Small data rooms and edge sites need to join a few servers at 100 Gbit/s without buying a 32-port machine. We need a managed Ethernet switch, one rack unit high, with four 100G ports. It hangs in a 19 inch rack by its front alone or, with the rack fittings off, stands on a cabinet shelf. The rear is out of reach in use, so every plug-in cable and every control is at the front.

Traffic must survive the loss of one mains supply, and staff must replace that supply from the front, bare-handed, while the switch runs. Sites without mains feed it 36 to 57 V DC through a two-pole terminal, a 5.5 x 2.1 mm barrel plug or the management cable. Console and 100 Mbit management use RJ45 plugs; mains cords fit C14 inlets. The room is dry and conditioned, and air flows from front to rear.

| Need | Target or limit |
|---|---|
| Yearly volume | 5,000 |
| Ports | four, for standard QSFP28 modules of up to 3.5 W |
| Rack | 1U (44.45 mm); 482.6 mm wide; hole columns 465.1 mm apart, holes 31.75 mm apart |
| Width on a shelf | at most 360 mm |
| Depth without cables | at most 250 mm |
| Mass, ready for the rack | at most 2.5 kg |
| Power with four modules | at most 50 W |
| Cooling | air warms by at most 20 K; traffic survives one failed cooling device |
| Pull on a port's cable | 100 N, module stays in |
| Pull on a locked mains supply | 130 N, supply stays in |
| Thumb force to free a supply | at most 15 N |
| Openings, supplies fitted | no 12.5 mm probe enters |
| Factory cost | at most 400 dollars |

---

**What the numbers ask**

Three things set the size: a 1U height, four ports with heat to shed, and two supplies that leave through the front. I put margin on the pulls and design for 125 N on a port and 150 N on a supply. The expected draw is 41 W. With air warming by 15 K, that needs 41 / (1.2 x 1005 x 0.015) = 2.3 l/s.

**Everything side by side**

The supplies stand at the left, the ports in the middle, and the RJ45 pair, reset switch, terminal and barrel jack at the right. The case is 320 x 185 x 44 mm.

Putting the main board behind the supplies would make a narrower box. But a supply with its edge card is 148 mm long and the board is 135 mm deep: 283 mm, over the 250 allowed. Stacking the ports two by two would also save width. A cage with its heat sink stands 23.15 mm over its board, so two levels need 46.3 mm, more than the whole case. One row wins, and still fits a 360 mm shelf.

Removable ears bridge the 81.3 mm on each side to the rack's full width. They are 2 mm S355MC steel with two ribs. One ear, turned over, serves the other side.

**A case that earths itself**

The tray is one folded sheet: floor, four walls, a 20 mm top strip and flanges for the lid. I choose 0.8 mm galvanised steel. At 1.2 mm the case would gain about 0.5 kg and use up the mass limit.

The cost aim decides the finish. Plain steel would need plating as well as paint. Galvanised sheet is powder coated outside only, and its bare zinc inside earths the boards, supplies and port gasket. At 5,000 a year a progressive die pays for the tray, and it asks for corner reliefs and one bend radius for walls and flanges. The lid is struck, blanked and coined along its edges in three stations. Its M3 screws bite in only 1.8 mm of thread, sheet and collar together, so they take just 0.3 Nm.

**Getting a live supply out with one hand**

I buy a sealed 60 W supply with its own C14 inlet and handle, 50.6 x 37.4 x 137 mm. That keeps mains parts out of our own assembly. One supply carries the full 41 W.

Each supply rides on two floor ribs between steel guides, with 0.4 mm of play on each side. A tab on the guide runs in a rebate of the shell. It stops the supply when home, and an upturned supply meets it after 18 mm. The edge card's fingers are stepped by 1.5 and 3 mm, so that earth makes first, then 12 V, then sense.

A captive screw would hold the supply well, but needs many turns. I use a leaf of 0.8 mm stainless spring strip with a hook that springs into a window of the guide. The hook's front edge is square. A pull on the supply acts beside the leaf, so it turns the hook further into the window. At 150 N the hook bears on 0.8 x 0.8 mm of guide, which is 234 MPa. It has 0.8 mm of play; the shortest card fingers still reach past the socket's contacts after that.

The leaf is 10 mm high and the thumb presses about 58 mm from its root, so its stiffness there is 3EI/L³ = 1.3 N/mm. Bending it to its end stop takes 7 to 8 mm, or about 10 N. A soft TPE cap covers the end.

A small receiver board behind the bays holds the two edge sockets. Extending the main board to that corner would spend eight-layer laminate on a job that two layers do.

**Ports that hold a module and cool it**

Each cage is 0.25 mm nickel silver, 18.65 x 8.8 mm inside. Six embossed feet lift it 0.35 mm, which puts its floor 0.6 mm over the board and the middle of the connector's card slot 2.9 mm over that floor. Eight press-in tails share a 125 N pull. With 1.05 mm free, held at both ends, each sees 15.6 x 0.525 / 0.06 = 137 MPa.

An aluminium heat sink reaches through the cage's open roof and rides on the module under a spring clip. A conductive foam gasket, squeezed from 3 to 2 mm, closes the cages to the front wall.

**Air through a 1U box**

The inside height of 42.4 mm takes 40 mm fans and nothing larger. One could move the air, but its failure would end the cooling, so two stand at the rear, behind the switch chip's sink. Air enters by slanted slots over the ports and by the supplies' grids.

The 15 W chip has a black anodised extrusion, 55 x 60 x 31 mm, with ten fins along the airflow. Four springs press it on a 0.5 mm pad of 6 W/mK, which costs 15 x 0.0005 / (6 x 0.028²) = 1.6 K. A pad of 3 W/mK would cost 3.2 K.

**Small pieces, made and bought**

Guides and ears come from progressive dies; cages, clips and bay fingers from thin strip on a multi-slide, with bends of four thicknesses in the clip. Heat sinks are extruded and sawn. One moulded polycarbonate light pipe serves eleven lamp openings. Chips, connectors, fans, supplies, standoffs and screws are bought. One guide design fills all three places, which saves tooling.

**Order of assembly**

1. Rivet the tray's rear corners; clinch in nuts, standoffs and earth stud; stick in the bay fingers and port gasket.
2. Solder the main board, stake on the light pipe, press in the cages, add their sinks and clips.
3. Lower the board behind the front wall, slide it forward through the gasket and screw it down. Add the chip's sink.
4. Fit guides, receiver board, fans and harness.
5. Screw on lid and ears, then push in the supplies with their latches.

**Check against the brief**

- Volume: the processes suit 5,000 a year.
- Ports: four QSFP28 cages and connectors; data rate to be tested. I have no figure yet for how warm a 3.5 W module gets under its sink; that has to be worked out, then measured with one fan stopped.
- Rack: sizes met. Case 44 mm high, ears 43.6 mm, holes to the standard. Hanging by the front alone: missed on a first estimate. The ears twist under the weight and let the rear sag by roughly 1 mm, over the 0.45 mm that 1U leaves. They need flanges folded along their upper and lower edges; the sag then has to be measured.
- Shelf width: met, 320 mm without ears.
- Depth: met, 218.7 mm from supply handle to earth stud.
- Mass: met, 1.84 kg plus 0.15 kg of ears, 1.99 kg.
- Power: 41 W expected, which one 60 W supply can carry; the draw and the changeover are to be tested.
- DC inputs: to be tested, once there is a converter from 36-57 V to 12 V. The model has only the sockets so far. At 41 W the management cable must feed over all four pairs, as in IEEE 802.3bt.
- Air warming: to be tested. With one fan stopped I estimate 2.5 l/s, which gives 14 K.
- One failed fan: missed on present estimates, for want of margin. With a pad of 3 W/mK the chip would reach about 96 °C, over the 95 °C that I allow it. The pad of 6 W/mK saves 1.6 K and leaves it at about 94.4 °C, too near the limit for an estimate. There is no duct to help. One from sink to fans, with a way through for the harness, must add margin; the chip's heat and what the duct takes from the supplies' air have to be tested with one fan stopped.
- Port pull: missed on present sums. The tails hold, but each retaining flap takes 62.5 N at an offset of 0.55 mm. Unless the module's flank props it, that is about 660 MPa, too much for the strip. Harder strip is no cure, as a free flap 7 mm long and 5 mm wide buckles at π²EI/4L² = 41 N. The flaps must be reshaped to rest on a locked module's flank; pull, plugging and release then have to be tested with real modules.
- Supply pull: to be tested. The left ear takes about 115 N; if the rack screws act as a hinge, it sees about 270 MPa beside its bend, where plain DC01 may yield. S355MC yields at 355 MPa or more, 1.3 times those 270. The front wall's post between the bays, only 7.7 mm wide, backs the middle guide and may bend; its share of the pull has to be worked out.
- Thumb force: met by calculation, about 10 N at the cap's middle and 11 N at its near end.
- Probe: met with both supplies fitted; the largest way in, an empty cage, is 8.8 mm high, under 12.5 mm. An empty bay is open while a supply is changed.
- Cost: not costed; parts, tooling share and assembly have to be added up against the 400 dollars. The half-coated zinc sheet, shared guides and ears, bought supplies and two-layer receiver board serve it.

Other trade-offs: a fan change needs the lid off, and the earth lead must go on the rear stud before racking. As sheared, the edges of tray, lid and cages can cut a bare hand, so the dies coin them smooth wherever one can reach, which adds tooling.

I have yet to put the duct, the new cage flaps, the ears' flanges and the DC converter into the model that follows; all four, and the sums for the post, the modules' heat and the cost, hold up its release.

design.py (build123d, millimetres) builds the pieces and their assembly, and ends with product, the parts list, where each made piece names the folder of its shop programs. Its other words: bodies: what moves as one, the first standing still; joins: how the copies of a body hold; joints: a tree, each at 0 in the pose drawn; after: joints that move first; holds_by: the pair that keeps a setting, or hand, or load; stops: copies that meet at the end of a range; cables: drawn only; order: each copy with the way it comes from, and how far; show: about six seconds of the product at work; comes_out: pulls right out; bends: pressed aside as the other moves; in_place: wound, tied or threaded where it sits; limbs: a latch, tab or flap that bends as part of its piece; yearly: how many are made in a year; spec: the ratings, loads, sizes and flows of such a product; tools: tool points with their payload. Part 1 of 2:

FILE: design.py
"""1U Ethernet switch: four 100G ports, two hot-swap supplies, rack ears fitted."""
import math
from build123d import *

# Case; x runs from its left wall, y from its front
W, D, H = 320, 185, 44
T, R = 0.8, 0.8  # sheet and inside bend radius
RELIEF, SEAM = 2, 0.3
STRIP, FLANGE, SIDE_Y = 20, 8, 21  # top strip, lid flanges, start of the side walls
LID_TABS, LID_TAB_W, LID_TAB_L, JOGGLE, JOGGLE_R = (187.5, 272.5), 42, 6, 33, 0.65
CORNER_TAB_Z, CORNER_TAB_H, CORNER_TAB_L, SLIT = 26, 10, 8, 1.5
RIVETS, RIVET_SINK = [(D - 4.5, CORNER_TAB_Z + s * 2.5) for s in (-1, 1)], (2.7, 1.7, 90)  # flush rivets tie each side wall to a tab of the rear wall
RIVET_D, RIVET_TAIL, LAP = 1.6, (2.4, 0.8), 0.05  # shank, upset tail, and the play between wall and tab
LID_EDGE, LID_R = 4.5, 1
LID_SCREWS = [(W / 2 + s * dx, y) for s in (-1, 1) for dx, y in
              ((W / 2 - LID_EDGE, STRIP + LID_EDGE), (W / 2 - LID_EDGE, D - LID_EDGE), (82.5, D - LID_EDGE))]
COLLAR = 1  # height of the M3 collars, whose screws take 0.3 Nm
NUT, NUT_HOLE, KNURL = (7.9, 2), 5.4, 0.1  # clinch nuts for the ears
M3_SINK, M4_SINK, FAN_SINK = (5.3, 3.3, 120), (6.4, 4.3, 90), (6, 4.2, 120)  # head, hole, cone
EARTH_AT, EARTH_D, EARTH_L = (308, 10), 4, 10  # M4 stud on a bare ring
STANDOFF, M3_WASHER, M4_WASHER = 4.2, (6, 3.2, 0.4), (8, 4.3, 0.5)

# Supply bays
BAY_PITCH, BAY_Z, BAY_W, BAY_H, BAY_SILL = 59.7, 21.5, 52, 38.4, 2.45
BAYS = [38.1 + i * BAY_PITCH for i in range(2)]
GUIDES = [BAYS[0] + (i - 0.5) * BAY_PITCH for i in range(3)]
GUIDE_SCREW_Z = (13.5, 29.5)
GUIDE_W, GUIDE_TOP, GUIDE_L, GUIDE_R, GUIDE_NOSE, GUIDE_FOOT_Y = 8.3, 37, 135, 0.5, 20, 125
KEY_Y, KEY_Z, KEY = 18, 8, (12, 4, 90)  # the guide's tab that keys and stops a supply: along y, reach, rise
RIB_X = [x + s * 13.4 for x in BAYS for s in (-1, 1)]
LID_RIB, LID_RIB_Y = (123.5, 2.4, 2.1), 95  # flat top's length and width, height
FLOOR_RIB, FLOOR_RIB_Y = (115, 3, 2), 72  # the supplies ride on these
FINGERS, FINGER_T, FINGER_Y, FINGER_PRESS = (10, 4.75, 0.75), 0.1, (2, 8, 15, 18), 0.4  # count, pitch, slit; base, root, crest, tip

# Supply, about the middle of its face
PSU_W, PSU_H, PSU_L = 50.6, 37.4, 137
INLET_AT, LAMP_AT = (11, -2.4), (-12.3, 8)  # C14
HANDLE_X, HANDLE_D, HANDLE_PITCH, HANDLE_OUT, HANDLE_R = -3.6, 5, 30.5, 22, 6
NOSE, KEYWAY = (8, 2.2), (4, 8)  # lead-in above and below; rebate along the lower left edge
CARD_W, CARD_OUT, CARD_Z = 34, 11, -10.35  # edge fingers
CARD_STEPS = ((-9, 1.5), (12.7, 3))  # from this x on, the edge is so much shorter: earth makes first, then 12 V, then sense
LEAF_X, LEAF_Z, LEAF_H, LEAF_T = -21.5, 10, 10, 0.8
LEAF_TIP, LEAF_ROOT, LEAF_END, LEAF_SCREWS, LEAF_R = -17.5, 44, 63, (49, 58), 3.2
HOOK_Y, HOOK_L, HOOK_OUT, HOOK_PLAY = 4.8, 10, 2, 0.8
HOOK_Z = LEAF_Z - LEAF_H / 2 - LEAF_R - LEAF_T
LATCH_ROOM, LEAF_PRELOAD = 4, 1  # the leaf travels in a window of the face; set by this angle, it presses on the outer edge
LATCH_SWING = round(math.degrees(math.atan(LATCH_ROOM / LEAF_ROOT)), 2)
TAB_T, TAB_H, TAB_L, TAB_Y, TAB_WINDOW, TAB_WINDOW_Y = 4, 13.5, 15.5, -6.5, (4.5, 5.5), -13.5
POCKET_W, BARB, BARB_Y = 1.1, (3.5, 3.8, 10), -15.3  # barb: width, length, rise

# Front wall
BOARD_Z, BOARD_T = 5, 1.6
BOARD_TOP = BOARD_Z + BOARD_T
PORTS = [155.05 + i * 26.1 for i in range(4)]
PORT_W, PORT_H, PORT_Z = 20.45, 10.3, 11.4
RJ45_X, RJ45 = 257, (16.8, 27, 25.3)  # width, depth, height
TERMINAL_X, TERMINAL, TERMINAL_PITCH = 281.3, (10.6, 10, 7), 5
JACK_X, JACK, JACK_AXIS = 295.4, (9.3, 14.5, 10.7), 6.4
PANEL_PLAY = 0.35
RESET_AT, RESET = (270.8, 8.2), 3.2
RESET_SWITCH, RESET_Y, PLUNGER = (4.5, 2.6, 3.3), 3.7, (2, 0.8, 1.4)
LAMP_Z, LAMP_H = 4, 2
LAMPS = [(x + s * 7.7, 4.8) for x in PORTS for s in (-1, 1)] + [(x, 3.9) for x in (267.3, 274.3, 288.6)]
VENT_AT, VENT_W, VENT_STEP = (145.8, 22.8), 1.5, 3 / math.sqrt(2)
VENT_MOTIF = [(0, 0, 4, 4), (2, 0, 4, 2), (4, 0, 5, 1), (6, 0, 6, 0), (5, 3, 7, 1), (6, 4, 8, 2), (8, 4, 9, 3), (10, 4, 10, 4)]
VENT_GRID = ([(0, 0, 0, 0), (0, 2, 1, 1), (0, 4, 2, 2), (2, 4, 3, 3), (4, 4, 4, 4), (42, 0, 45.5, 3.5), (44, 0, 45.5, 1.5)]
             + [(i + a, b, i + c, d) for i in range(2, 42, 8) for a, b, c, d in VENT_MOTIF])
VENTS = [(VENT_AT[0] + (a + c) / 2 * VENT_STEP, VENT_AT[1] + (b + d) / 2 * VENT_STEP,
          VENT_W + math.hypot(c - a, d - b) * VENT_STEP, 45 if d >= b else -45) for a, b, c, d in VENT_GRID]  # x, z, length, slant
OPENINGS = ([(x, BAY_SILL + BAY_H / 2, BAY_W, BAY_H) for x in BAYS] + [(x, PORT_Z, PORT_W, PORT_H) for x in PORTS]
            + [(x, LAMP_Z, w, LAMP_H) for x, w in LAMPS]
            + [(x, BOARD_TOP + h / 2, w + 2 * PANEL_PLAY, h + 2 * PANEL_PLAY)
               for x, (w, _, h) in ((RJ45_X, RJ45), (TERMINAL_X, TERMINAL), (JACK_X, JACK))])

# Fans: fan 40, holes 32 apart
FANS, FAN_Z, FAN_S, FAN_T, FAN_P, FAN_BORE, FAN_HUB = (162.75, 203.25), 21.5, 40, 20, 32, 37.4, 22
FAN_SCREWS = [(x + s * FAN_P / 2, FAN_Z - s * FAN_P / 2) for x in FANS for s in (-1, 1)]
GRILLE_PITCH, GRILLE_HEX, GRILLE_RING = 6, 4.75, (10.4, 18.2)

# Ears, fitted as for the rack: rack 19 1U
RACK_W, RACK_HOLES, RACK_PITCH = 482.6, 465.1, 31.75
EAR_T, EAR_H, EAR_LEG, EAR_REACH = 2, 43.6, 44, (RACK_W - W) / 2
EAR_WAIST, EAR_NOTCH, EAR_SLOT = (10.5, 57.5), 4.5, (11.5, 6.6)
EAR_RIB, EAR_RIB_X, EAR_RIB_PITCH = (46.5, 3.5, 1.5), 33, 19
EAR_SCREWS = [(y, H / 2 + s * 12.5) for y in (9.5, 34.5) for s in (-1, 1)]

# QSFP cage, about the underside of its mouth
CAGE_W, CAGE_H, CAGE_T, CAGE_R = 18.65, 8.8, 0.25, 0.2
CAGE_LIFT = 0.35  # QSFP: its floor lies 0.6 over the board and 2.9 under the middle of the card slot
CAGE_FOOT, CAGE_FEET = (3, 1.5, CAGE_LIFT), [(s * 7, y, 0) for s in (-1, 1) for y in (6.5, 21.5, 40.5)]  # embossed in the floor, they stand on the board
STOP_Y, STOP_W, STOP_DROP = 47.5, 10, 1.4
CAGE_L, FLAP_TIP, FLAP = STOP_Y + 10.4, STOP_Y - 29.9, (5, 7, 4.5)  # flap: width, length, rise
CAGE_SIDE, CAGE_TOP = CAGE_W / 2 + CAGE_T, CAGE_H + 2 * CAGE_T
CAGE_FLOORS, TAILS_Y, SKIRT = ((0, 12.9), (15.1, 27.9), (30.1, 43.5)), (14, 29, 46, 56.5), 0.7  # its walls stand clear of the board's tracks
TAIL_W, TAIL_L, TAIL_EYE, TAIL_HOLE = 1.2, 2.05, (1.3, 0.4), 1  # the eye closes as the tail is pressed in
GASKET_T, GASKET_RIM, GASKET_Y, BACKER = 3, 3, T + 2, (6.5, 2.5, 90)  # tabs and the board's edge squeeze the gasket to 2
GASKET_WINDOW = (2 * CAGE_SIDE - 0.2, CAGE_TOP - 0.2, 0.5)  # it hugs the cage
RIDER_Y, RIDER_L, RIDER_BOSS, RIDER_DIP, RIDER_BASE, RIDER_H = 28, 36, 13.6, 0.9, 1.8, 13.5  # cage sink
RIDER_FINS, RIDER_SLOT, RIDER_RAMP = (6, 3.5, 1.1), 7, (2.7, 0.8)  # count, pitch, thickness; ramp's length and rise
CLIP_W, CLIP_T, CLIP_R, CLIP_BOW, CATCH, CATCH_Z = 6, 0.25, 1, 8, (2.6, 1.6, 20), 6.2
CONNECTOR, CONNECTOR_Y = (18.2, 12.8, 5.35), STOP_Y - 2.9
LIP_ROOM, PAD_ROWS = (7.4, 1.65), (8.3, 11.4)  # a QSFP module's lower lip runs under the connector's nose; the solder tails lie behind it
POSTS, POST, POST_HOLE = [(s * 8.4, sum(PAD_ROWS) / 2) for s in (-1, 1)], (1.4, 1), 1.55  # guide posts of the QSFP28 connector

# Boards and what stands on them
MAIN_BOX, RECEIVER_BOX = (141, GASKET_Y, 307, 138), (11, 139, 125, 176)
CHIP_AT, CHIP, PAD = (178, 98), (33, 33, 3), (28, 0.5)
SINK_W, SINK_L, SINK_BASE, SINK_H, SINK_FINS, SINK_PITCH, SINK_HOLE = 55, 60, 4, 31, (10, 4.1, 1.1), (47, 40), 5.5
SINK_Z = BOARD_TOP + CHIP[2] + PAD[1]
SINK_SCREWS = [(CHIP_AT[0] + i * SINK_PITCH[0] / 2, CHIP_AT[1] + j * SINK_PITCH[1] / 2) for i in (-1, 1) for j in (-1, 1)]
SHOULDER, SHOULDER_D, SPRING_D, SPRING_WIRE = 16, 5, 7, 0.8
SPRING_L = BOARD_TOP + SHOULDER - SINK_Z - SINK_BASE
MAIN_SCREWS = [((PORTS[0] + PORTS[1]) / 2, 38), ((PORTS[2] + PORTS[3]) / 2, 38), (272, 31), (298, 31), (302, 78), (302, 133), (226, 133)]
RECEIVER_SCREWS, SCREW_HOLE = [(16, 171), (GUIDES[1], 146), (120, 171)], 3.2
STANDOFFS = MAIN_SCREWS + SINK_SCREWS + RECEIVER_SCREWS
PIPE_L, PIPE_BAR, PIPE_PLAY, PEG, PEG_HOLE, PEG_HEAD, PEG_Y, PEG_ARM = 7, 2.4, 0.3, 1.8, 2.1, (3.2, 0.5), 10.5, 3.2  # light pipe
PEGS = [(PORTS[0] + PORTS[1]) / 2, (PORTS[2] + PORTS[3]) / 2, RESET_AT[0]]
SOCKET, SOCKET_Y, SOCKET_SLOT = (40, 13, 9), PSU_L + 2.5, (CARD_W + 1, 9.5, 2.2)  # the card ends 1 short of the slot's floor
CONTACT_PITCH, CONTACT_W, CONTACT_R, CONTACT_Y = 2.54, 1.4, 1.5, 3.5  # the crests of its sprung contacts, as they lie on the card
LOCKS, LOCK, LOCK_HOLE = [(s * 17.8, 9) for s in (-1, 1)], (2.3, BOARD_T), 2.4  # the socket's pegs
MAIN_HEADERS, RECEIVER_HEADERS = [(240, 130), (254, 130)], [(x, 167) for x in BAYS]
HEADER, PLUG_H, PLUG_CATCH, WIRE_PITCH = (9.6, 9.6, 12.8), 7, 4, 4.2
JACK_LEGS, JACK_LEG, RJ45_LEGS, RJ45_LEG = [(JACK_X, y) for y in (13, 7)], 2.5, [(RJ45_X + s * 7.6, 11) for s in (-1, 1)], 1.6
TIE_AT, TIE_BASE = (180, 147, T), (12.5, 3.3)  # the harness is tied down clear of the fans
FAN_HEADERS, FAN_HEADER = [(145.5, 112), (145.5, 98)], (5.8, 9.9, 9)

UP = (Align.CENTER, Align.CENTER, Align.MIN)
BACK = (Align.CENTER, Align.MIN, Align.MIN)


def folded(plane, t, r, *corners):
    """Section of a folded sheet, by the corners of its middle line."""
    with BuildSketch(plane) as section:
        with BuildLine():
            FilletPolyline(*corners, radius=r + t / 2)
        trace(line_width=t)
    return section.sketch


def block(x0, x1, y0, y1, z0, z1, mode=Mode.ADD):
    with Locations(((x0 + x1) / 2, (y0 + y1) / 2, (z0 + z1) / 2)):
        Box(abs(x1 - x0), abs(y1 - y0), abs(z1 - z0), mode=mode)


def facing(at, way):
    return Plane(at, z_dir=way).location


def collars(places, d):
    """Tapped collars, drawn inward from the outer face."""
    with Locations(*places):
        Cylinder((d + T) / 2, T + COLLAR, align=UP)
        Cylinder(d / 2, T + COLLAR, align=UP, mode=Mode.SUBTRACT)


def countersinks(places, sink, depth):
    with Locations(*places):
        CounterSinkHole(sink[1] / 2, sink[0] / 2, depth, sink[2])


def emboss(planes, t, length, width, h):
    """Ribs with walls at 45 degrees, raised from the given planes."""
    with BuildPart(mode=Mode.PRIVATE) as bump:
        with BuildSketch():
            SlotOverall(length + 2 * h, width + 2 * h)
        extrude(amount=h, taper=45)
    add([p.location * bump.part for p in planes])
    add([p.offset(-t).location * bump.part for p in planes], mode=Mode.SUBTRACT)


def lance(root, t, width, length, rise):
    """A tab that is cut on three sides and turned up; root lies in the sheet's middle, its y along the tab."""
    with Locations(root):
        Box(width, length, t, align=(Align.CENTER, Align.MIN, Align.CENTER), mode=Mode.SUBTRACT)
        Box(width, length, t, rotation=(rise, 0, 0), align=(Align.CENTER, Align.MIN, Align.CENTER))


def grille():
    """Honeycomb, cut to the ring that the fan's blades sweep."""
    with BuildSketch() as holes:
        cells = [(i * GRILLE_PITCH * math.cos(math.pi / 6), (j + i / 2) * GRILLE_PITCH) for i in range(-3, 4) for j in range(-4, 5)]
        with Locations(*[c for c in cells if 1.5 < math.hypot(*c) / GRILLE_PITCH < 3.1]):
            RegularPolygon(GRILLE_HEX / 2, 6, major_radius=False)
        Circle(GRILLE_RING[1], mode=Mode.INTERSECT)
        Circle(GRILLE_RING[0], mode=Mode.SUBTRACT)
    return holes.sketch


LID_HOLES = [facing((x, y, H), (0, 0, 1)) for x, y in LID_SCREWS]
FRONT_HOLES = [facing((x, 0, z), (0, -1, 0)) for x in GUIDES for z in GUIDE_SCREW_Z]
FLOOR_HOLES = [facing((x, GUIDE_FOOT_Y, 0), (0, 0, -1)) for x in GUIDES]
FAN_HOLES = [facing((x, D, z), (0, 1, 0)) for x, z in FAN_SCREWS]
SIDE_NUTS = [facing((x, y, z), (way, 0, 0)) for x, way in ((0, 1), (W, -1)) for y, z in EAR_SCREWS]
RIVET_HOLES = [facing((x, y, z), (way, 0, 0)) for x, way in ((0, -1), (W, 1)) for y, z in RIVETS]
LID_COLLARS = [facing((x, y, H - T), (0, 0, -1)) for x, y in LID_SCREWS]


def make_tray():
    m, rim, tab = T / 2, H - 1.5 * T, CORNER_TAB_H / 2
    with BuildPart() as tray:
        # Left half: floor with front wall, top strip and rear wall; then side wall, front flap and corner tab
        extrude(folded(Plane.YZ.offset(RELIEF), T, R, (STRIP, H - m), (m, H - m), (m, m), (D - m, m), (D - m, rim), (D - FLANGE, rim)), W / 2 - RELIEF)
        block(0, FLANGE + SLIT, D - FLANGE, D, H - T - RELIEF, H, Mode.SUBTRACT)
        block(T + SEAM, RELIEF, D - T, D, RELIEF, H - T - RELIEF)
        block(0, RELIEF, RELIEF, STRIP, H - T, H)
        block(0, RELIEF, RELIEF, SIDE_Y - SLIT, 0, T)
        extrude(folded(Plane.XZ.offset(-SIDE_Y), T, R, (FLANGE, rim), (m, rim), (m, m), (FLANGE, m)), SIDE_Y + RELIEF - D)
        extrude(folded(Plane.XZ.offset(-D), T, R, (FLANGE, rim), (m, rim), (m, RELIEF)), RELIEF)
        extrude(folded(Plane.XY.offset(RELIEF), T, R, (m, STRIP), (m, m), (FLANGE, m)), H - 2 * RELIEF)
        block(0, T, RELIEF, STRIP, T + SEAM / 2, H - T - SEAM / 2)
        block(T + LAP, T + RELIEF, D - T, D, CORNER_TAB_Z - tab - SLIT, CORNER_TAB_Z + tab + SLIT, Mode.SUBTRACT)
        inner = T + LAP + m
        extrude(folded(Plane.XY.offset(CORNER_TAB_Z - tab), T, R, (inner, D - CORNER_TAB_L), (inner, D - m), (FLANGE, D - m)), CORNER_TAB_H)
        mirror(about=Plane.YZ.offset(W / 2))
        # Joggled tabs under the lid's front edge
        down = STRIP + 0.35
        for x in LID_TABS:
            extrude(folded(Plane.YZ.offset(x), T, JOGGLE_R, (STRIP, H - m), (down, H - m), (down + T / math.tan(math.radians(JOGGLE)), rim), (STRIP + LID_TAB_L, rim)), LID_TAB_W / 2, both=True)
        # Front wall
        with BuildSketch(Plane.XZ):
            for x, z, w, h in OPENINGS:
                with Locations((x, z)):
                    Rectangle(w, h)
            for x, z, length, slant in VENTS:
                with Locations((x, z)):
                    Rectangle(length, VENT_W, slant)
            with Locations(RESET_AT):
                Circle(RESET / 2)
        extrude(amount=-T, mode=Mode.SUBTRACT)
        # Rear wall
        ring = grille()
        with BuildSketch(Plane.XZ.offset(-D)):
            with Locations(*[(x, FAN_Z) for x in FANS]):
                add(ring)
            with Locations(EARTH_AT):
                Circle(EARTH_D / 2)
        extrude(amount=T, mode=Mode.SUBTRACT)
        # Floor
        with Locations(*STANDOFFS):
            Cylinder(STANDOFF / 2, T, align=UP, mode=Mode.SUBTRACT)
        emboss([Plane((x, FLOOR_RIB_Y, T), (0, 1, 0), (0, 0, 1)) for x in RIB_X], T, *FLOOR_RIB)
        countersinks(FRONT_HOLES + FLOOR_HOLES, M3_SINK, T)
        countersinks(FAN_HOLES, FAN_SINK, T)
        countersinks(RIVET_HOLES, RIVET_SINK, 2 * T + LAP)
        with Locations(*SIDE_NUTS):
            Cylinder(NUT_HOLE / 2, T, align=UP, mode=Mode.SUBTRACT)
        collars(LID_COLLARS, 3)
    return tray.part


def make_lid():
    front = STRIP + T / 2
    with BuildPart() as lid:
        with BuildSketch():
            with Locations((0, front)):
                RectangleRounded(W, D - front, LID_R, align=Align.MIN)
            with Locations(*[(x, front) for x in LID_TABS]):
                RectangleRounded(LID_TAB_W + 1, 2.8, 0.5, mode=Mode.SUBTRACT)
        extrude(amount=T)
        emboss([Plane((x, LID_RIB_Y, 0), (0, 1, 0), (0, 0, -1)) for x in RIB_X], T, *LID_RIB)
        countersinks([(x, y, T) for x, y in LID_SCREWS], M3_SINK, T)
    return lid.part


def make_ear():
    """The right ear, about the middle of the case's front edge; turned over, it is the left one."""
    m, top, (near, far) = EAR_T / 2, EAR_H / 2, EAR_WAIST
    with BuildPart() as ear:
        extrude(folded(Plane.XY, EAR_T, EAR_T, (m, EAR_LEG), (m, m), (EAR_REACH, m)), top, both=True)
        with BuildSketch(Plane.XZ):
            with Locations(((near + far) / 2, top - EAR_NOTCH / 2)):
                Trapezoid(far - near, EAR_NOTCH, 45, rotation=180)
            with Locations(((RACK_HOLES - W) / 2, RACK_PITCH / 2)):
                SlotOverall(*EAR_SLOT)
            mirror(about=Plane.XZ)
        extrude(amount=-EAR_T, mode=Mode.SUBTRACT)
        across = ear.edges().filter_by(Axis.Y).filter_by(lambda e: abs(e.length - EAR_T) < 0.01 and e.center().X > near - 1)
        fillet(across.filter_by(lambda e: abs(e.center().Z) > top - EAR_NOTCH - 0.01 and not far + 1 < e.center().X < EAR_REACH - 1), 2)
        fillet(ear.edges().filter_by(Axis.X).group_by(Axis.Y)[-1], 2)
        emboss([Plane((EAR_RIB_X, EAR_T, s * EAR_RIB_PITCH / 2), (1, 0, 0), (0, 1, 0)) for s in (-1, 1)], EAR_T, *EAR_RIB)
        countersinks([facing((EAR_T, y, z - H / 2), (1, 0, 0)) for y, z in EAR_SCREWS], M4_SINK, EAR_T)
    return ear.part


GUIDE_COLLARS = [facing((0, T, z), (0, 1, 0)) for z in GUIDE_SCREW_Z] + [facing((0, GUIDE_FOOT_Y, T), (0, 0, 1))]
KEY_ROOT = Plane(((GUIDE_W - T) / 2, KEY_Y + KEY[0] / 2, KEY_Z), (0, 1, 0), (1, 0, 0))


def make_guide():
    """A channel beside each supply; the latch hooks into its web, the key stands edge-on to the push, and air passes its windows."""
    m, edge = T / 2, -GUIDE_W / 2
    web, low, high = -edge - m, T + m, GUIDE_TOP - m
    with BuildPart() as guide:
        extrude(folded(Plane.XZ.offset(-GUIDE_NOSE), T, GUIDE_R, (edge, low), (web, low), (web, high), (edge, high)), GUIDE_NOSE - GUIDE_L)
        extrude(folded(Plane.XY.offset(4), T, GUIDE_R, (edge, low), (web, low), (web, GUIDE_NOSE)), GUIDE_TOP - 7)
        chamfer(guide.edges().filter_by(Axis.Z).group_by(Axis.X)[0].filter_by_position(Axis.Y, GUIDE_NOSE - 1, GUIDE_NOSE + 1), 3)
        with BuildSketch(Plane.YZ.offset(web)):
            with Locations((HOOK_Y + HOOK_L / 2, BAY_Z + HOOK_Z + LEAF_T / 2)):
                RectangleRounded(HOOK_L + 2 * HOOK_PLAY, 4, 0.5)
            with Locations((GUIDE_L / 2 + 7, GUIDE_TOP / 2)):
                with GridLocations(22, 0, 4, 1):
                    RectangleRounded(17, 20, 3)
        extrude(amount=m, both=True, mode=Mode.SUBTRACT)
        collars(GUIDE_COLLARS, 3)
        lance(KEY_ROOT, T, *KEY)
    return guide.part

def make_bay_fingers():
    """Under the top strip: they bond a supply to the case from the start of its stroke, and keep it down on the floor ribs."""
    (count, pitch, slit), (base, root, crest, tip), m = FINGERS, FINGER_Y, FINGER_T / 2
    high, low = H - T - m, BAY_Z + PSU_H / 2 - FINGER_PRESS - m
    with BuildPart() as strip:
        extrude(folded(Plane.YZ, FINGER_T, 1, (base, high), (root, high), (crest, low), (tip, low + 1.3)), (count * pitch - slit) / 2, both=True)
        with GridLocations(pitch, 0, count - 1, 1):
            block(-slit / 2, slit / 2, root - 1, tip + 1, 0, H, Mode.SUBTRACT)
    return strip.part

def make_latch_leaf():
    tip, knee = -PSU_W / 2 - HOOK_OUT, LEAF_X - LEAF_T / 2 - LEAF_R
    with BuildPart() as leaf:
        with BuildSketch(Plane.YZ.offset(LEAF_X)):
            with Locations(((LEAF_TIP + LEAF_END) / 2, LEAF_Z)):
                RectangleRounded(LEAF_END - LEAF_TIP, LEAF_H, 1)
            with Locations(*[(y, LEAF_Z) for y in LEAF_SCREWS]):
                Circle(1.35, mode=Mode.SUBTRACT)
        extrude(amount=LEAF_T / 2, both=True)
        # Hook: square in front, a ramp behind
        with BuildSketch(Plane.XZ.offset(-HOOK_Y)):
            with Locations((knee, LEAF_Z - LEAF_H / 2)):
                Circle(LEAF_R + LEAF_T)
                Circle(LEAF_R, mode=Mode.SUBTRACT)
                Rectangle(LEAF_H, LEAF_H, align=(Align.MIN, Align.MAX), mode=Mode.INTERSECT)
        extrude(amount=-HOOK_L)
        with BuildSketch(Plane.XY.offset(HOOK_Z)):
            Polygon((knee, HOOK_Y), (knee, HOOK_Y + HOOK_L), (knee - 0.1, HOOK_Y + HOOK_L), (tip, HOOK_Y + 3), (tip, HOOK_Y), align=None)
        extrude(amount=LEAF_T)
        lance(Plane((LEAF_X, BARB_Y, LEAF_Z), (0, 0, -1), (1, 0, 0)), LEAF_T, *BARB)
    return leaf.part


def leaf_pocket():
    with BuildPart() as pocket:
        with BuildSketch(Plane.XZ):
            Rectangle(POCKET_W, LEAF_H + 0.25)
        extrude(amount=TAB_Y - LEAF_TIP, taper=0.5)
    return pocket.part


def make_latch_tab():
    """A soft cap, about the middle of its open end; the leaf's barb snaps into the window."""
    pocket = leaf_pocket()
    with BuildPart() as tab:
        with BuildSketch(Plane.YZ) as outline:
            Rectangle(TAB_L, TAB_H, align=(Align.MAX, Align.CENTER))
            fillet(outline.vertices().group_by(Axis.X)[0], 1.5)
            ripple = 6
            with Locations(*[(y, s * (TAB_H / 2 + ripple - 0.3)) for y in (-4.5, -10.5) for s in (-1, 1)], *[(0.3 - TAB_L - ripple, s * 2.6) for s in (-1, 1)]):
                Circle(ripple, mode=Mode.SUBTRACT)
        extrude(amount=TAB_T / 2, both=True)
        sides = tab.faces().filter_by(Axis.X)
        fillet([e for f in sides for e in f.edges() if e.center().Y < -0.01], 0.6)
        add(pocket, mode=Mode.SUBTRACT)
        with BuildSketch(Plane.YZ):
            with Locations((TAB_WINDOW_Y - TAB_Y, 0)):
                RectangleRounded(*TAB_WINDOW, 0.6)
        extrude(amount=TAB_T / 2, mode=Mode.SUBTRACT)
    return tab.part


FLAPS = [Plane((s * (CAGE_W + CAGE_T) / 2, FLAP_TIP - FLAP[1], CAGE_TOP / 2), (0, 0, s), (-s, 0, 0)) for s in (-1, 1)]
CATCHES = [Plane((s * (CAGE_W + CAGE_T) / 2, RIDER_Y, CATCH_Z), (0, -s, 0), (s, 0, 0)) for s in (-1, 1)]
BACKERS = [root for s in (-1, 1) for root in (Plane((s * CAGE_W / 4, GASKET_Y + CAGE_T / 2, CAGE_TOP - CAGE_T / 2)),
                                              Plane((s * (CAGE_W + CAGE_T) / 2, GASKET_Y + CAGE_T / 2, CAGE_TOP / 2), (0, 0, -s), (s, 0, 0)))]


def make_cage():
    t, m = CAGE_T, CAGE_T / 2
    side, roof = CAGE_SIDE - m, CAGE_TOP - m
    with BuildPart() as cage:
        extrude(folded(Plane.XZ, t, CAGE_R, (0, roof), (side, roof), (side, SKIRT)), -CAGE_L)
        for y0, y1 in CAGE_FLOORS:
            extrude(folded(Plane.XZ.offset(-y0), t, CAGE_R, (side, 1), (side, m), (0.05, m)), y0 - y1)
        with BuildSketch(Plane.YZ.offset(CAGE_W / 2)) as tails:
            with Locations(*[(y, -CAGE_LIFT - TAIL_L) for y in TAILS_Y]):
                Rectangle(TAIL_W, TAIL_L + CAGE_LIFT + SKIRT, align=(Align.CENTER, Align.MIN))
            chamfer(tails.vertices().group_by(Axis.Y)[0], 0.35)
            with Locations(*[(y, -CAGE_LIFT - BOARD_T / 2) for y in TAILS_Y]):
                SlotOverall(*TAIL_EYE, rotation=90, mode=Mode.SUBTRACT)
        extrude(amount=t)
        mirror(about=Plane.YZ)
        emboss([Plane(at, (0, 1, 0), (0, 0, -1)) for at in CAGE_FEET], t, *CAGE_FOOT)
        extrude(folded(Plane.YZ, t, CAGE_R, (CAGE_L - 1, roof), (CAGE_L + 0.5, roof), (CAGE_L + 0.5, SKIRT)), CAGE_W / 2 - 0.5, both=True)
        # Opening that holds the heat sink's boss both ways; the module's stop hangs behind it
        with BuildSketch(Plane.XY.offset(CAGE_TOP)):
            with Locations((0, RIDER_Y)):
                Rectangle(RIDER_BOSS + 0.4, RIDER_L + 0.4)
                Rectangle(STOP_W + 0.8, STOP_Y + 0.8 - RIDER_Y, align=(Align.CENTER, Align.MIN))
        extrude(amount=-t, mode=Mode.SUBTRACT)
        extrude(folded(Plane.YZ, t, CAGE_R, (STOP_Y + 1, roof), (STOP_Y + m, roof), (STOP_Y + m, CAGE_TOP - t - STOP_DROP)), STOP_W / 2, both=True)
        for roots, size in ((FLAPS, FLAP), (CATCHES, CATCH), (BACKERS, BACKER)):
            for root in roots:
                lance(root, t, *size)
    return cage.part


def make_port_gasket():
    """It closes all four sides of each cage to the bare back of the front wall; z = 0 is the board's top."""
    with BuildPart() as gasket:
        with BuildSketch(Plane.XZ):
            with Locations((PORTS[0] - CAGE_SIDE - GASKET_RIM, -BOARD_T)):
                Rectangle(PORTS[-1] - PORTS[0] + 2 * (CAGE_SIDE + GASKET_RIM), BOARD_T + CAGE_LIFT + CAGE_TOP + GASKET_RIM, align=Align.MIN)
            with Locations(*[(x, CAGE_LIFT + CAGE_TOP / 2) for x in PORTS]):
                RectangleRounded(*GASKET_WINDOW, mode=Mode.SUBTRACT)
        extrude(amount=-GASKET_T)
    return gasket.part


def comb(width, base, height, count, pitch, fin):
    """Section of an extruded heat sink."""
    with BuildSketch() as section:
        Rectangle(width, base, align=(Align.CENTER, Align.MIN))
        with GridLocations(pitch, 0, count, 1):
            Rectangle(fin, height, align=(Align.CENTER, Align.MIN))
    return section.sketch


RIDER_W = (RIDER_FINS[0] - 1) * RIDER_FINS[1] + RIDER_FINS[2]


def make_cage_sink():
    """It lies on the cage's roof; a module runs under the ramp of its boss and lifts it against the clip."""
    with BuildPart() as sink:
        with BuildSketch(Plane.XZ):
            add(comb(RIDER_W, RIDER_BASE, RIDER_H, *RIDER_FINS))
            Rectangle(RIDER_BOSS, RIDER_DIP, align=(Align.CENTER, Align.MAX))
        extrude(amount=RIDER_L / 2, both=True)
        with BuildSketch(Plane.YZ):
            with Locations((-RIDER_L / 2, -RIDER_DIP)):
                Polygon((0, 0), (RIDER_RAMP[0], 0), (0, RIDER_RAMP[1]), align=None)
        extrude(amount=RIDER_BOSS / 2, both=True, mode=Mode.SUBTRACT)
        block(-RIDER_W, RIDER_W, -RIDER_SLOT / 2, RIDER_SLOT / 2, RIDER_BASE, RIDER_H, Mode.SUBTRACT)
    return sink.part


def make_clip():
    """Its bow presses the sink down; the sills of its windows hook behind the cage's catches."""
    leg, bow = CAGE_SIDE + CLIP_T / 2, CAGE_TOP + RIDER_BASE + CLIP_T / 2 - 0.01
    knee, rise = bow + leg * math.tan(math.radians(CLIP_BOW)), math.radians(CATCH[2])
    sill = CATCH_Z - (CLIP_T + CAGE_T / 2 + CAGE_T / 2 / math.cos(rise)) / math.tan(rise)
    with BuildPart() as clip:
        extrude(folded(Plane.XZ, CLIP_T, CLIP_R, (-leg, sill - 1.5), (-leg, knee), (0, bow), (leg, knee), (leg, sill - 1.5)), CLIP_W / 2, both=True)
        with BuildSketch(Plane.YZ):
            with Locations((0, sill)):
                RectangleRounded(CATCH[0] + 0.6, CATCH[1] + 0.6, 0.2, align=(Align.CENTER, Align.MIN))
        extrude(amount=CAGE_W, both=True, mode=Mode.SUBTRACT)
    return clip.part


def make_main_sink():
    with BuildPart() as sink:
        extrude(Plane.XZ * comb(SINK_W, SINK_BASE, SINK_H, *SINK_FINS), SINK_L / 2, both=True)
        with GridLocations(*SINK_PITCH, 2, 2):
            Hole(SINK_HOLE / 2)
    return sink.part


def make_thermal_pad():
    with BuildPart() as pad:
        with BuildSketch():
            RectangleRounded(PAD[0], PAD[0], 1)
        extrude(amount=PAD[1])
    return pad.part


def make_spring():
    with BuildPart() as spring:
        Cylinder(SPRING_D / 2, SPRING_L, align=UP)
        Hole(SPRING_D / 2 - SPRING_WIRE)
    return spring.part


def make_light_pipe(head=PEG_HEAD):
    """Eleven pipes on a bar under the main board, its pegs staked over on top; z = 0 is the board's underside."""
    thick = LAMP_H - 2 * PIPE_PLAY
    with BuildPart() as pipe:
        with BuildSketch():
            with Locations((LAMPS[0][0], PIPE_L)):
                Rectangle(LAMPS[-1][0] - LAMPS[0][0], PIPE_BAR, align=(Align.MIN, Align.MAX))
            with Locations(*[(x, PIPE_L) for x in PEGS]):
                Rectangle(PEG_ARM, PEG_Y + PEG_ARM / 2 - PIPE_L, align=(Align.CENTER, Align.MIN))
            for x, w in LAMPS:
                with Locations((x, 0.2)):
                    Rectangle(w - 2 * PIPE_PLAY, PIPE_L - 0.2, align=(Align.CENTER, Align.MIN))
        extrude(amount=-thick - PIPE_PLAY)
        block(0, W, 0, MAIN_BOX[1], -PIPE_PLAY, 0, Mode.SUBTRACT)
        with Locations(*[(x, PEG_Y) for x in PEGS]):
            Cylinder(PEG / 2, BOARD_T, align=UP)
            with Locations((0, 0, BOARD_T)):
                Cylinder(head[0] / 2, head[1], align=UP)
    return pipe.part


TAILS = [(x + s * (CAGE_W + CAGE_T) / 2, y) for x in PORTS for s in (-1, 1) for y in TAILS_Y]


def board(box, *drills):
    x0, y0, x1, y1 = box
    with BuildPart() as bare:
        block(x0, x1, y0, y1, 0, BOARD_T)
        for d, places in drills:
            with Locations(*places):
                Hole(d / 2)
    return bare.part


def make_main_board():
    return board(MAIN_BOX, (SCREW_HOLE, MAIN_SCREWS + SINK_SCREWS), (TAIL_HOLE, TAILS), (PEG_HOLE, [(x, PEG_Y) for x in PEGS]),
                 (POST_HOLE, [(x + dx, CONNECTOR_Y + dy) for x in PORTS for dx, dy in POSTS]), (JACK_LEG, JACK_LEGS), (RJ45_LEG, RJ45_LEGS))


def make_receiver_board():
    return board(RECEIVER_BOX, (SCREW_HOLE, RECEIVER_SCREWS), (LOCK_HOLE, [(x + dx, SOCKET_Y + dy) for x in BAYS for dx, dy in LOCKS]))


# Bought: the sealed supply

def make_supply_shell():
    left, top, low, high = -PSU_W / 2, PSU_H / 2, HOOK_Z - 1, LEAF_Z + LEAF_H / 2 + 0.3
    seat, room = LEAF_X + LEAF_T / 2, LEAF_X + LEAF_T / 2 + LATCH_ROOM
    with BuildSketch(Plane.YZ) as side:
        Polygon((0, 0), (PSU_L, 0), (PSU_L, top - NOSE[1]), (PSU_L - NOSE[0], top), (0, top), align=None)
        mirror(about=Plane.XZ)
    with BuildPart() as shell:
        extrude(side.sketch, PSU_W / 2, both=True)
        fillet(shell.edges().filter_by(Axis.X).group_by(Axis.Y)[0], 0.8)
        chamfer(shell.edges().filter_by(Axis.Z).group_by(Axis.Y)[-1], 0.6)
        extrude(offset(side.sketch, -T, mode=Mode.PRIVATE), PSU_W / 2 - T, both=True, mode=Mode.SUBTRACT)
        # Keyway: its end is the stop; upside down, the rear face meets the key 18 in
        block(left, left + KEYWAY[0] + T, KEY_Y - T, PSU_L - NOSE[0], -top, KEYWAY[1] + T - top)
        block(left, left + KEYWAY[0], KEY_Y, PSU_L, -top, KEYWAY[1] - top, Mode.SUBTRACT)
        # Channel for the latch leaf
        block(left, room + T, T, LEAF_END + 21, low - T, high + T)
        block(left, room, T, LEAF_ROOT, low, high, Mode.SUBTRACT)
        block(left, seat, LEAF_ROOT, LEAF_END + 20, low, high, Mode.SUBTRACT)
        with Locations(*[facing((seat, y, LEAF_Z), (1, 0, 0)) for y in LEAF_SCREWS]):
            Cylinder(1.25, LATCH_ROOM + T, align=UP, mode=Mode.SUBTRACT)
        block(LEAF_X - LEAF_T / 2, room, 0, T, LEAF_Z - LEAF_H / 2 - 0.3, high, Mode.SUBTRACT)
        with BuildSketch(Plane.XZ):
            with Locations(*[(x, 15) for x in (-11.9, 4.1, 11.6, 19.1)]):
                Rectangle(5.8, 2.1)
            with Locations(*[(-20.5 + 5 * i, -11.5 + 9 * j) for i, j in ((0, 0), (1, 0), (2, 0), (1, 1), (2, 1), (3, 1), (3, 2), (0, 1))]):
                Rectangle(3.3, 7.4)
            with Locations((-5.5, -9.8)):
                Rectangle(3.3, 4)
            with Locations(LAMP_AT):
                Circle(2.75)
            with Locations(INLET_AT):
                Rectangle(20, 27.5)
        extrude(amount=-T, mode=Mode.SUBTRACT)
        with BuildSketch(Plane.XY.offset(top)):
            with Locations((0, 81)):
                with GridLocations(23, 14.5, 2, 7):
                    SlotOverall(19, 4)
        extrude(amount=-T, mode=Mode.SUBTRACT)
        with BuildSketch(Plane.XZ.offset(-PSU_L)):
            with Locations((0, CARD_Z)):
                Rectangle(CARD_W, BOARD_T)
            with Locations((0, 6)):
                with GridLocations(5.5, 0, 8, 1):
                    Rectangle(4, 18)
        extrude(amount=T, mode=Mode.SUBTRACT)
    return shell.part


def make_supply_card():
    """The converter and its edge fingers."""
    with BuildPart() as card:
        block(-CARD_W / 2, CARD_W / 2, 20, PSU_L + CARD_OUT, CARD_Z - BOARD_T / 2, CARD_Z + BOARD_T / 2)
        for x, short in CARD_STEPS:
            block(x, CARD_W, PSU_L + CARD_OUT - short, D, -PSU_H, 0, Mode.SUBTRACT)
        chamfer(card.edges().filter_by(Axis.X).filter_by_position(Axis.Y, PSU_L, D), 0.5)
        block(-15, 20, 24, PSU_L - 12, CARD_Z, 12)
        block(-20, 0, 6, 24, -16, -2)
    return card.part


def make_supply_inlet():
    """C14: recess 24.25 x 16.3."""
    with BuildPart() as inlet:
        with BuildSketch(Plane.XZ):
            RectangleRounded(24, 31, 1)
        extrude(amount=3)
        block(-10, 10, 0, 17, -13.75, 13.75)
        with BuildSketch(Plane.XZ.offset(3)) as recess:
            Rectangle(16.3, 24.25)
            fillet(recess.vertices().group_by(Axis.X)[-1], 1.5)
            chamfer(recess.vertices().group_by(Axis.X)[0], 3)
        extrude(amount=-18, mode=Mode.SUBTRACT)
    return inlet.part


def make_supply_pins():
    """C14: pins 2 x 4 and 14 apart, earth 4 off and 3 longer."""
    with BuildPart() as pins:
        for x, z, length in ((2, -7, 12), (2, 7, 12), (-2, 0, 15)):
            block(x - 2, x + 2, 15 - length, 15, z - 1, z + 1)
        chamfer(pins.edges().filter_by(Axis.Z).filter_by_position(Axis.Y, -1, 10), 0.8)
    return pins.part


def make_supply_handle():
    z = HANDLE_PITCH / 2
    with BuildPart() as handle:
        with BuildLine(Plane.YZ):
            FilletPolyline((0, z), (-HANDLE_OUT, z), (-HANDLE_OUT, -z), (0, -z), radius=HANDLE_R)
        with BuildSketch(Plane.XZ):
            with Locations((0, z)):
                Circle(HANDLE_D / 2)
        sweep()
    return handle.part


def make_supply_lamp():
    with BuildPart() as lamp:
        Cylinder(2.75, 2, rotation=(-90, 0, 0), align=UP)
    return lamp.part


# Bought: connectors and chip, standing on the board

def pegs(places, d, length):
    with Locations(*places):
        Cylinder(d / 2, length, rotation=(180, 0, 0), align=UP)


def make_port_connector():
    with BuildPart() as connector:
        Box(*CONNECTOR, align=BACK)
        block(-8.3, 8.3, 0, 6.5, 2.9, 4.1, Mode.SUBTRACT)  # QSFP card slot, 3.5 over the board
        Box(CONNECTOR[0], *LIP_ROOM, align=BACK, mode=Mode.SUBTRACT)
        pegs(POSTS, *POST)
    return connector.part


RJ45_WAYS = [Plane((0, 0, RJ45[2] / 2 + s * 2.3), (s, 0, 0), (0, 0, s)) for s in (-1, 1)]  # the floor of each way; the latch is at +z
RJ45_DEPTH, RJ45_LAMP, RJ45_LAMP_AT = 11.2, (3, 2, 2.2), (5.55, 0, 0.6)


def make_rj45():
    """RJ45 jack: 11.9 x 6.8, latch slots 6.3 and 4.06, catch 2.4 behind the face."""
    with BuildPart() as jack:
        Box(*RJ45, align=BACK)
        with Locations(*RJ45_WAYS):
            for width, start, height in ((11.9, 0, 6.8), (6.3, 0, 8.4), (6.3, 2.4, 9.9), (4.06, 0, 9.9)):
                block(-width / 2, width / 2, start, RJ45_DEPTH, 0, height, Mode.SUBTRACT)
        with Locations(*[(s * RJ45_LAMP_AT[0], *RJ45_LAMP_AT[1:]) for s in (-1, 1)]):
            Box(*RJ45_LAMP, align=BACK, mode=Mode.SUBTRACT)
    return jack.part


def make_rj45_contacts():
    with BuildPart() as contacts:
        with BuildSketch(*[Plane.YZ.offset((i - 3.5) * 1.02) for i in range(8)]):
            Polygon((2, 0), (2.9, 0), (11, 3.2), (11, 3.55), align=None)
        extrude(amount=0.22, both=True)
    return contacts.part


def make_rj45_springs():
    """Tongues of the shield, turned in at both sides of a way; they touch a shielded plug."""
    with BuildPart() as springs:
        with BuildSketch(Plane.XY.offset(3)):
            Polygon((5.95, 0), (5.95, 0.3), (5.45, 5), (5.25, 5), (5.8, 0), align=None)
            mirror(about=Plane.YZ)
        extrude(amount=1.8)
    return springs.part


def make_reset_switch():
    """Its face covers the whole hole, with the plunger on the hole's axis."""
    width, out, high = PLUNGER
    with BuildPart() as switch:
        Box(*RESET_SWITCH, align=BACK)
        with Locations((0, -out / 2, RESET_SWITCH[2] / 2)):
            Box(width, out, high)
    return switch.part


def make_terminal():
    with BuildPart() as terminal:
        Box(*TERMINAL, align=BACK)
        with GridLocations(TERMINAL_PITCH, 0, 2, 1):
            block(-1.8, 1.8, 0, 7, 0.6, 4.9, Mode.SUBTRACT)
            block(-0.4, 0.4, 0, 7, 4.9, 5.7, Mode.SUBTRACT)
            block(-1.3, 1.3, 0, 7, 5.7, 6.2, Mode.SUBTRACT)
            block(-0.4, 0.4, 1.5, 7, 2.4, 3.2)
    return terminal.part


def make_jack():
    """For a barrel plug 5.5 x 2.1."""
    with BuildPart() as jack:
        Box(*JACK, align=BACK)
        with Locations(facing((0, 0, JACK_AXIS), (0, 1, 0))):
            Cylinder(3.2, 9.5, align=UP, mode=Mode.SUBTRACT)
    return jack.part


def make_jack_pin():
    with BuildPart() as pin:
        with Locations(facing((0, 1.5, JACK_AXIS), (0, 1, 0))):
            Cylinder(1, 8, align=UP)
        fillet(pin.edges().sort_by(Axis.Y)[0], 0.8)
    return pin.part


def make_socket():
    with BuildPart() as socket:
        Box(*SOCKET, align=BACK)
        with Locations((0, SOCKET_SLOT[1] / 2, BAY_Z + CARD_Z - BOARD_TOP)):
            Box(*SOCKET_SLOT, mode=Mode.SUBTRACT)
        chamfer(socket.faces().sort_by(Axis.Y)[0].inner_wires()[0].edges(), 1.2)
        with Locations(Plane.XZ.offset(-CONTACT_Y) * Pos(0, BAY_Z + CARD_Z - BOARD_TOP)), GridLocations(CONTACT_PITCH, BOARD_T + 2 * CONTACT_R, 12, 2):
            Cylinder(CONTACT_R, CONTACT_W, rotation=(0, 90, 0))
        pegs(LOCKS, *LOCK)
    return socket.part


def make_header():
    with BuildPart() as header:
        Box(*HEADER, align=UP)
        block(-WIRE_PITCH, WIRE_PITCH, -WIRE_PITCH, WIRE_PITCH, 3, HEADER[2], Mode.SUBTRACT)
        with BuildSketch(Plane.YZ):  # ramp for the plug's latch
            with Locations((HEADER[1] / 2, HEADER[2] - PLUG_CATCH)):
                Polygon((0, 0), (1, 0), (0, 3), align=None)
        extrude(amount=1.5, both=True)
    return header.part

def make_plug():
    with BuildPart() as plug:
        Box(*HEADER[:2], PLUG_H, align=UP)
        block(-WIRE_PITCH, WIRE_PITCH, -WIRE_PITCH, WIRE_PITCH, 3.2 - HEADER[2], 0)
        with Locations((0, HEADER[1] / 2)):  # latch: bridge, arm and hook
            block(-2, 2, 0, 1.2, PLUG_H - 1, PLUG_H)
            block(-2, 2, 1.2, 2.2, -PLUG_CATCH - 1.5, PLUG_H)
            block(-2, 2, 0.2, 1.2, -PLUG_CATCH - 1.5, -PLUG_CATCH - 0.1)
    return plug.part


def make_tie_base():
    side, top = TIE_BASE
    with BuildPart() as base:
        Box(side, side, 1, align=UP)
        Box(6, 6, top, align=UP)
        block(-1.5, 1.5, -3, 3, 1, top - 1, Mode.SUBTRACT)
    return base.part

def make_tie():
    with BuildPart() as tie:
        with BuildSketch(Plane.YZ):
            with Locations((0, TIE_BASE[1] + 1.5)):
                RectangleRounded(10, 7, 2)
                Rectangle(4.5, 6.5, align=(Align.CENTER, Align.MIN))
                RectangleRounded(8, 5, 1, mode=Mode.SUBTRACT)
        extrude(amount=1.25, both=True)
    return tie.part


def body(size, align=UP):
    with BuildPart() as plain:
        Box(*size, align=align)
    return plain.part


# Bought: fans and fasteners

def make_fan_frame():
    with BuildPart() as frame:
        with BuildSketch():
            RectangleRounded(FAN_S, FAN_S, 3.4)
        extrude(amount=FAN_T)
        Hole(FAN_BORE / 2)
        with GridLocations(FAN_P, FAN_P, 2, 2):
            Hole(1.75)
        Cylinder(FAN_HUB / 2, 2.5, align=UP)
        with PolarLocations(FAN_BORE / 2 - 4, 3, 90):
            Box(9, 2.5, 2.5, align=UP)
    return frame.part


def make_fan_rotor():
    with BuildPart() as rotor:
        with Locations((0, 0, 11.2)):
            Cylinder(FAN_HUB / 2, 16.6)
            with PolarLocations(13.8, 7):
                Box(8, 0.8, 16, rotation=(35, 0, 0))
            Cylinder(FAN_BORE / 2 - 0.6, 16.6, mode=Mode.INTERSECT)
    return rotor.part


def make_standoff():
    with BuildPart() as post:
        Cylinder(STANDOFF / 2, BOARD_Z, align=UP)
        Cylinder((STANDOFF + KNURL) / 2, T, align=UP)
        Hole(1.5)
    return post.part


def make_earth_stud():
    with BuildPart() as stud:
        Cylinder(EARTH_D / 2, EARTH_L, align=UP)
        chamfer(stud.edges().sort_by(Axis.Z)[-1], 0.4)
        Cylinder((EARTH_D + KNURL) / 2, T, align=UP)
        Cylinder(3, 0.6, rotation=(180, 0, 0), align=UP)
    return stud.part


def toothed_washer(outer, bore, thick):
    with BuildPart() as washer:
        Cylinder(outer / 2, thick, align=UP)
        Hole(bore / 2)
        with PolarLocations(outer / 2, 9):
            Box(1.2, 0.5, thick, align=UP, mode=Mode.SUBTRACT)
    return washer.part


def make_earth_nut():
    with BuildPart() as nut:
        with BuildSketch():
            RegularPolygon(3.5, 6, major_radius=False)
            Circle(EARTH_D / 2, mode=Mode.SUBTRACT)
        extrude(amount=3.2)
    return nut.part


def make_ear_nut():
    with BuildPart() as nut:
        Cylinder((NUT_HOLE + KNURL) / 2, T, align=UP)
        with Locations((0, 0, T)):
            Cylinder(NUT[0] / 2, NUT[1], align=UP)
        Hole(2)
    return nut.part


def cross(top, size):
    with Locations((0, 0, top)):
        Box(size, size / 4, size, mode=Mode.SUBTRACT)
        Box(size / 4, size, size, mode=Mode.SUBTRACT)


def head_depth(d, sink):
    return (sink[0] - d) / 2 / math.tan(math.radians(sink[2] / 2))


def flat_screw(d, length, sink):
    with BuildPart() as screw:
        with BuildSketch(Plane.XZ):
            Polygon((0, 0), (0, -length), (d / 2, -length), (d / 2, -head_depth(d, sink)), (sink[0] / 2, 0), align=None)
        revolve()
        cross(0, 0.8 * d)
    return screw.part


def make_corner_rivet():
    """As set: its tail is upset over the tab."""
    r, grip, (tail, high) = RIVET_D / 2, 2 * T + LAP, RIVET_TAIL
    with BuildPart() as rivet:
        with BuildSketch(Plane.XZ):
            Polygon((0, 0), (0, -grip - high), (tail / 2, -grip - high), (tail / 2, -grip), (r, -grip),
                    (r, -head_depth(RIVET_D, RIVET_SINK)), (RIVET_SINK[0] / 2, 0), align=None)
        revolve()
    return rivet.part


def round_screw(d, length, head, high, shoulder=0):
    with BuildPart() as screw:
        with Locations((0, 0, shoulder)):
            Cylinder(head / 2, high, align=UP)
        fillet(screw.edges().sort_by(Axis.Z)[-1], high / 2)
        if shoulder:
            Cylinder(SHOULDER_D / 2, shoulder, align=UP)
        Cylinder(d / 2, length, rotation=(180, 0, 0), align=UP)
        cross(shoulder + high, d)
    return screw.part


def copies(name, count, first=1):
    return [f"{name}-{i}" for i in range(first, first + count)]


def bought(name, finish, material, grams, **more):
    return {"bought": name, "finish": finish, "material": material, "grams": grams, **more}


def made(name, material, finish, **more):
    return {name: {"folder": name.lower().replace(" ", "_"), "material": material, "finish": finish, **more}}


def thread(d, pitch, top, length, male=True):
    return [{"male": male, "d": d, "pitch": pitch, "from": [0, 0, -top], "to": [0, 0, -length]}]


def tapped(places, d, pitch):
    return [{"male": False, "d": d, "pitch": pitch, "from": list(p.position), "to": list((p * Pos(0, 0, T + COLLAR)).position)} for p in places]


def put(names, way=(0, 0, 1), travel=50):
    return {"put": names, "from": way, "travel": travel}


SUPPLY = "hot-swap power supply 100-240 V AC to 12 V 60 W, sealed, fused and earthed"
FAN = "axial fan 40 x 40 x 20, 12 V 1.7 W, 12 CFM 190 Pa"
STACK = "RJ45 jack, two stacked, shielded, with transformers and lamps"
BARREL = "DC barrel socket 5.5 x 2.1, for boards, 60 V 2.5 A"
SUPPLY_PARTS = ("Supply shell", "Supply card", "Supply inlet", "Supply pins", "Supply handle", "Supply lamp")
WHITE, BLUE = "#e9e9e9 paint", "#414a6b"
WIRE_TOP = BOARD_TOP + HEADER[2] + PLUG_H
TWO, FOUR = (1, 2), (1, 2, 3, 4)

product = {
    "name": "1U four-port 100G switch",
    "yearly": 5000,
    "pieces": {
        **made("Tray", "galvanised steel DX51D", WHITE, threads=tapped(LID_COLLARS, 3, 0.5)),
        **made("Lid", "galvanised steel DX51D", WHITE),
        **made("Ear", "steel S355MC", WHITE),  # a pull on a supply bends it at about 270 MPa
        **made("Guide", "steel DC01", "zinc steel", threads=tapped(GUIDE_COLLARS, 3, 0.5)),
        **made("Bay fingers", "stainless spring steel 301", "stainless steel", flexible=True),
        **made("Latch leaf", "stainless spring steel 301", BLUE + " paint", flexible=True),
        **made("Latch tab", "TPE", BLUE + " plastic"),
        **made("Cage", "nickel silver", "nickel", flexible=True),  # a stiff box of which the flaps and tails spring
        **made("Port gasket", "foam", "grey rubber"),  # nickel-plated right through, so that it conducts
        **made("Cage sink", "aluminium 6063-T6", "black anodised aluminium"),
        **made("Clip", "stainless spring steel 301", "stainless steel", flexible=True),
        **made("Main sink", "aluminium 6063-T6", "black anodised aluminium"),
        **made("Thermal pad", "silicone", "grey rubber"),  # ceramic-filled, 6 W/mK
        **made("Spring", "stainless steel 304", "stainless steel"),
        **made("Light pipe", "PC", "clear", set=True),
        **made("Main board", "FR4", "green plastic"),
        **made("Receiver board", "FR4", "green plastic"),
        "Supply shell": bought(SUPPLY, "zinc steel", "galvanised steel", 100, threads=[
            {"male": False, "d": 2.5, "pitch": 0.45, "from": [LEAF_X + LEAF_T / 2, y, LEAF_Z], "to": [LEAF_X + LEAF_T / 2 + LATCH_ROOM + T, y, LEAF_Z]} for y in LEAF_SCREWS]),
        "Supply card": bought(SUPPLY, "black plastic", "FR4", 75),
        "Supply inlet": bought(SUPPLY, "#2c2c2c plastic", "PA6 V0", 8),
        "Supply pins": bought(SUPPLY, "nickel", "brass", 3),
        "Supply handle": bought(SUPPLY, "chrome", "steel", 10),
        "Supply lamp": bought(SUPPLY, "#6a706c plastic", "PC", 0.1),
        "Switch chip": bought("Ethernet switch chip, ball grid 33 x 33, 15 W", "nickel", "silicon under a copper lid", 10),
        "Port connector": bought("QSFP28 connector, 38 contacts", "black plastic", "LCP V0", 1.5),
        "RJ45 jack": bought(STACK, "nickel", "PBT V0 in a brass shield", 12, inside="black plastic"),
        "RJ45 contacts": bought(STACK, "gold", "phosphor bronze", 0.09),
        "RJ45 springs": bought(STACK, "nickel", "brass", 0.03),
        "Green lamp": bought(STACK, "#18d020 plastic", "PC", 0.02),
        "Yellow lamp": bought(STACK, "#d8d010 plastic", "PC", 0.02),
        "Reset switch": bought("tactile switch SKRTLAE010, side push, for boards", "black plastic", "PA6 V0", 0.1),
        "Terminal header": bought("pluggable terminal header, 2 poles, 60 V 8 A", "#8fdc96 plastic", "PA6 V0", 1),
        "Barrel jack": bought(BARREL, "#333333 plastic", "PBT V0", 1.3),
        "Barrel pin": bought(BARREL, "nickel", "brass", 0.2),
        "Edge socket": bought("card edge socket, right angle, 24 contacts, 12 V 10 A", "black plastic", "PBT V0", 6),
        "Power header": bought("power header 2 x 2, pitch 4.2, 9 A", "white plastic", "PA6 V0", 1.5),
        "Harness plug": bought("crimp plug 2 x 2, pitch 4.2, 9 A", "white plastic", "PA6 V0", 2),
        "Tie base": bought("self-adhesive cable tie base 12.5 x 12.5", "white plastic", "PA66", 0.3),
        "Cable tie": bought("cable tie 100 x 2.5", "white plastic", "PA66", 0.2),
        "Fan connector": bought("fan header with its plug, 3 pins, pitch 2.5", "white plastic", "PA6 V0", 0.7),  # only the header is soldered; the plug comes with the fan
        "Fan frame": bought(FAN, "black plastic", "PBT-GF30 V0", 16),
        "Fan rotor": bought(FAN, "black plastic", "PBT-GF30 V0", 11),
        "Standoff": bought("self-clinching standoff M3 x 5 for thin sheet", "zinc steel", "steel", 0.3, threads=thread(3, 0.5, -BOARD_Z, 0, False)),
        "Earth stud": bought("self-clinching stud M4 x 10 for thin sheet", "zinc steel", "hardened steel", 1, threads=thread(EARTH_D, 0.7, -EARTH_L, -T)),
        "Earth washer": bought("serrated lock washer DIN 6798 A, M4", "zinc steel", "spring steel", 0.1),
        "Earth nut": {"bought": "ISO4032 M4"},
        "Toothed washer": bought("serrated lock washer DIN 6798 A, M3", "zinc steel", "spring steel", 0.05),
        "Ear nut": bought("self-clinching nut M4 for 0.8 sheet", "zinc steel", "hardened steel", 0.6, threads=thread(4, 0.7, -T - NUT[1], 0, False)),
        "Corner rivet": bought("countersunk solid rivet 1.6 x 3.5, low head", "blackened steel", "cold-heading steel C10C", 0.06, set=True),
        "Case screw": bought("countersunk screw M3 x 4, low head, cross recess", "nickel", "steel", 0.3, threads=thread(3, 0.5, head_depth(3, M3_SINK), 4)),
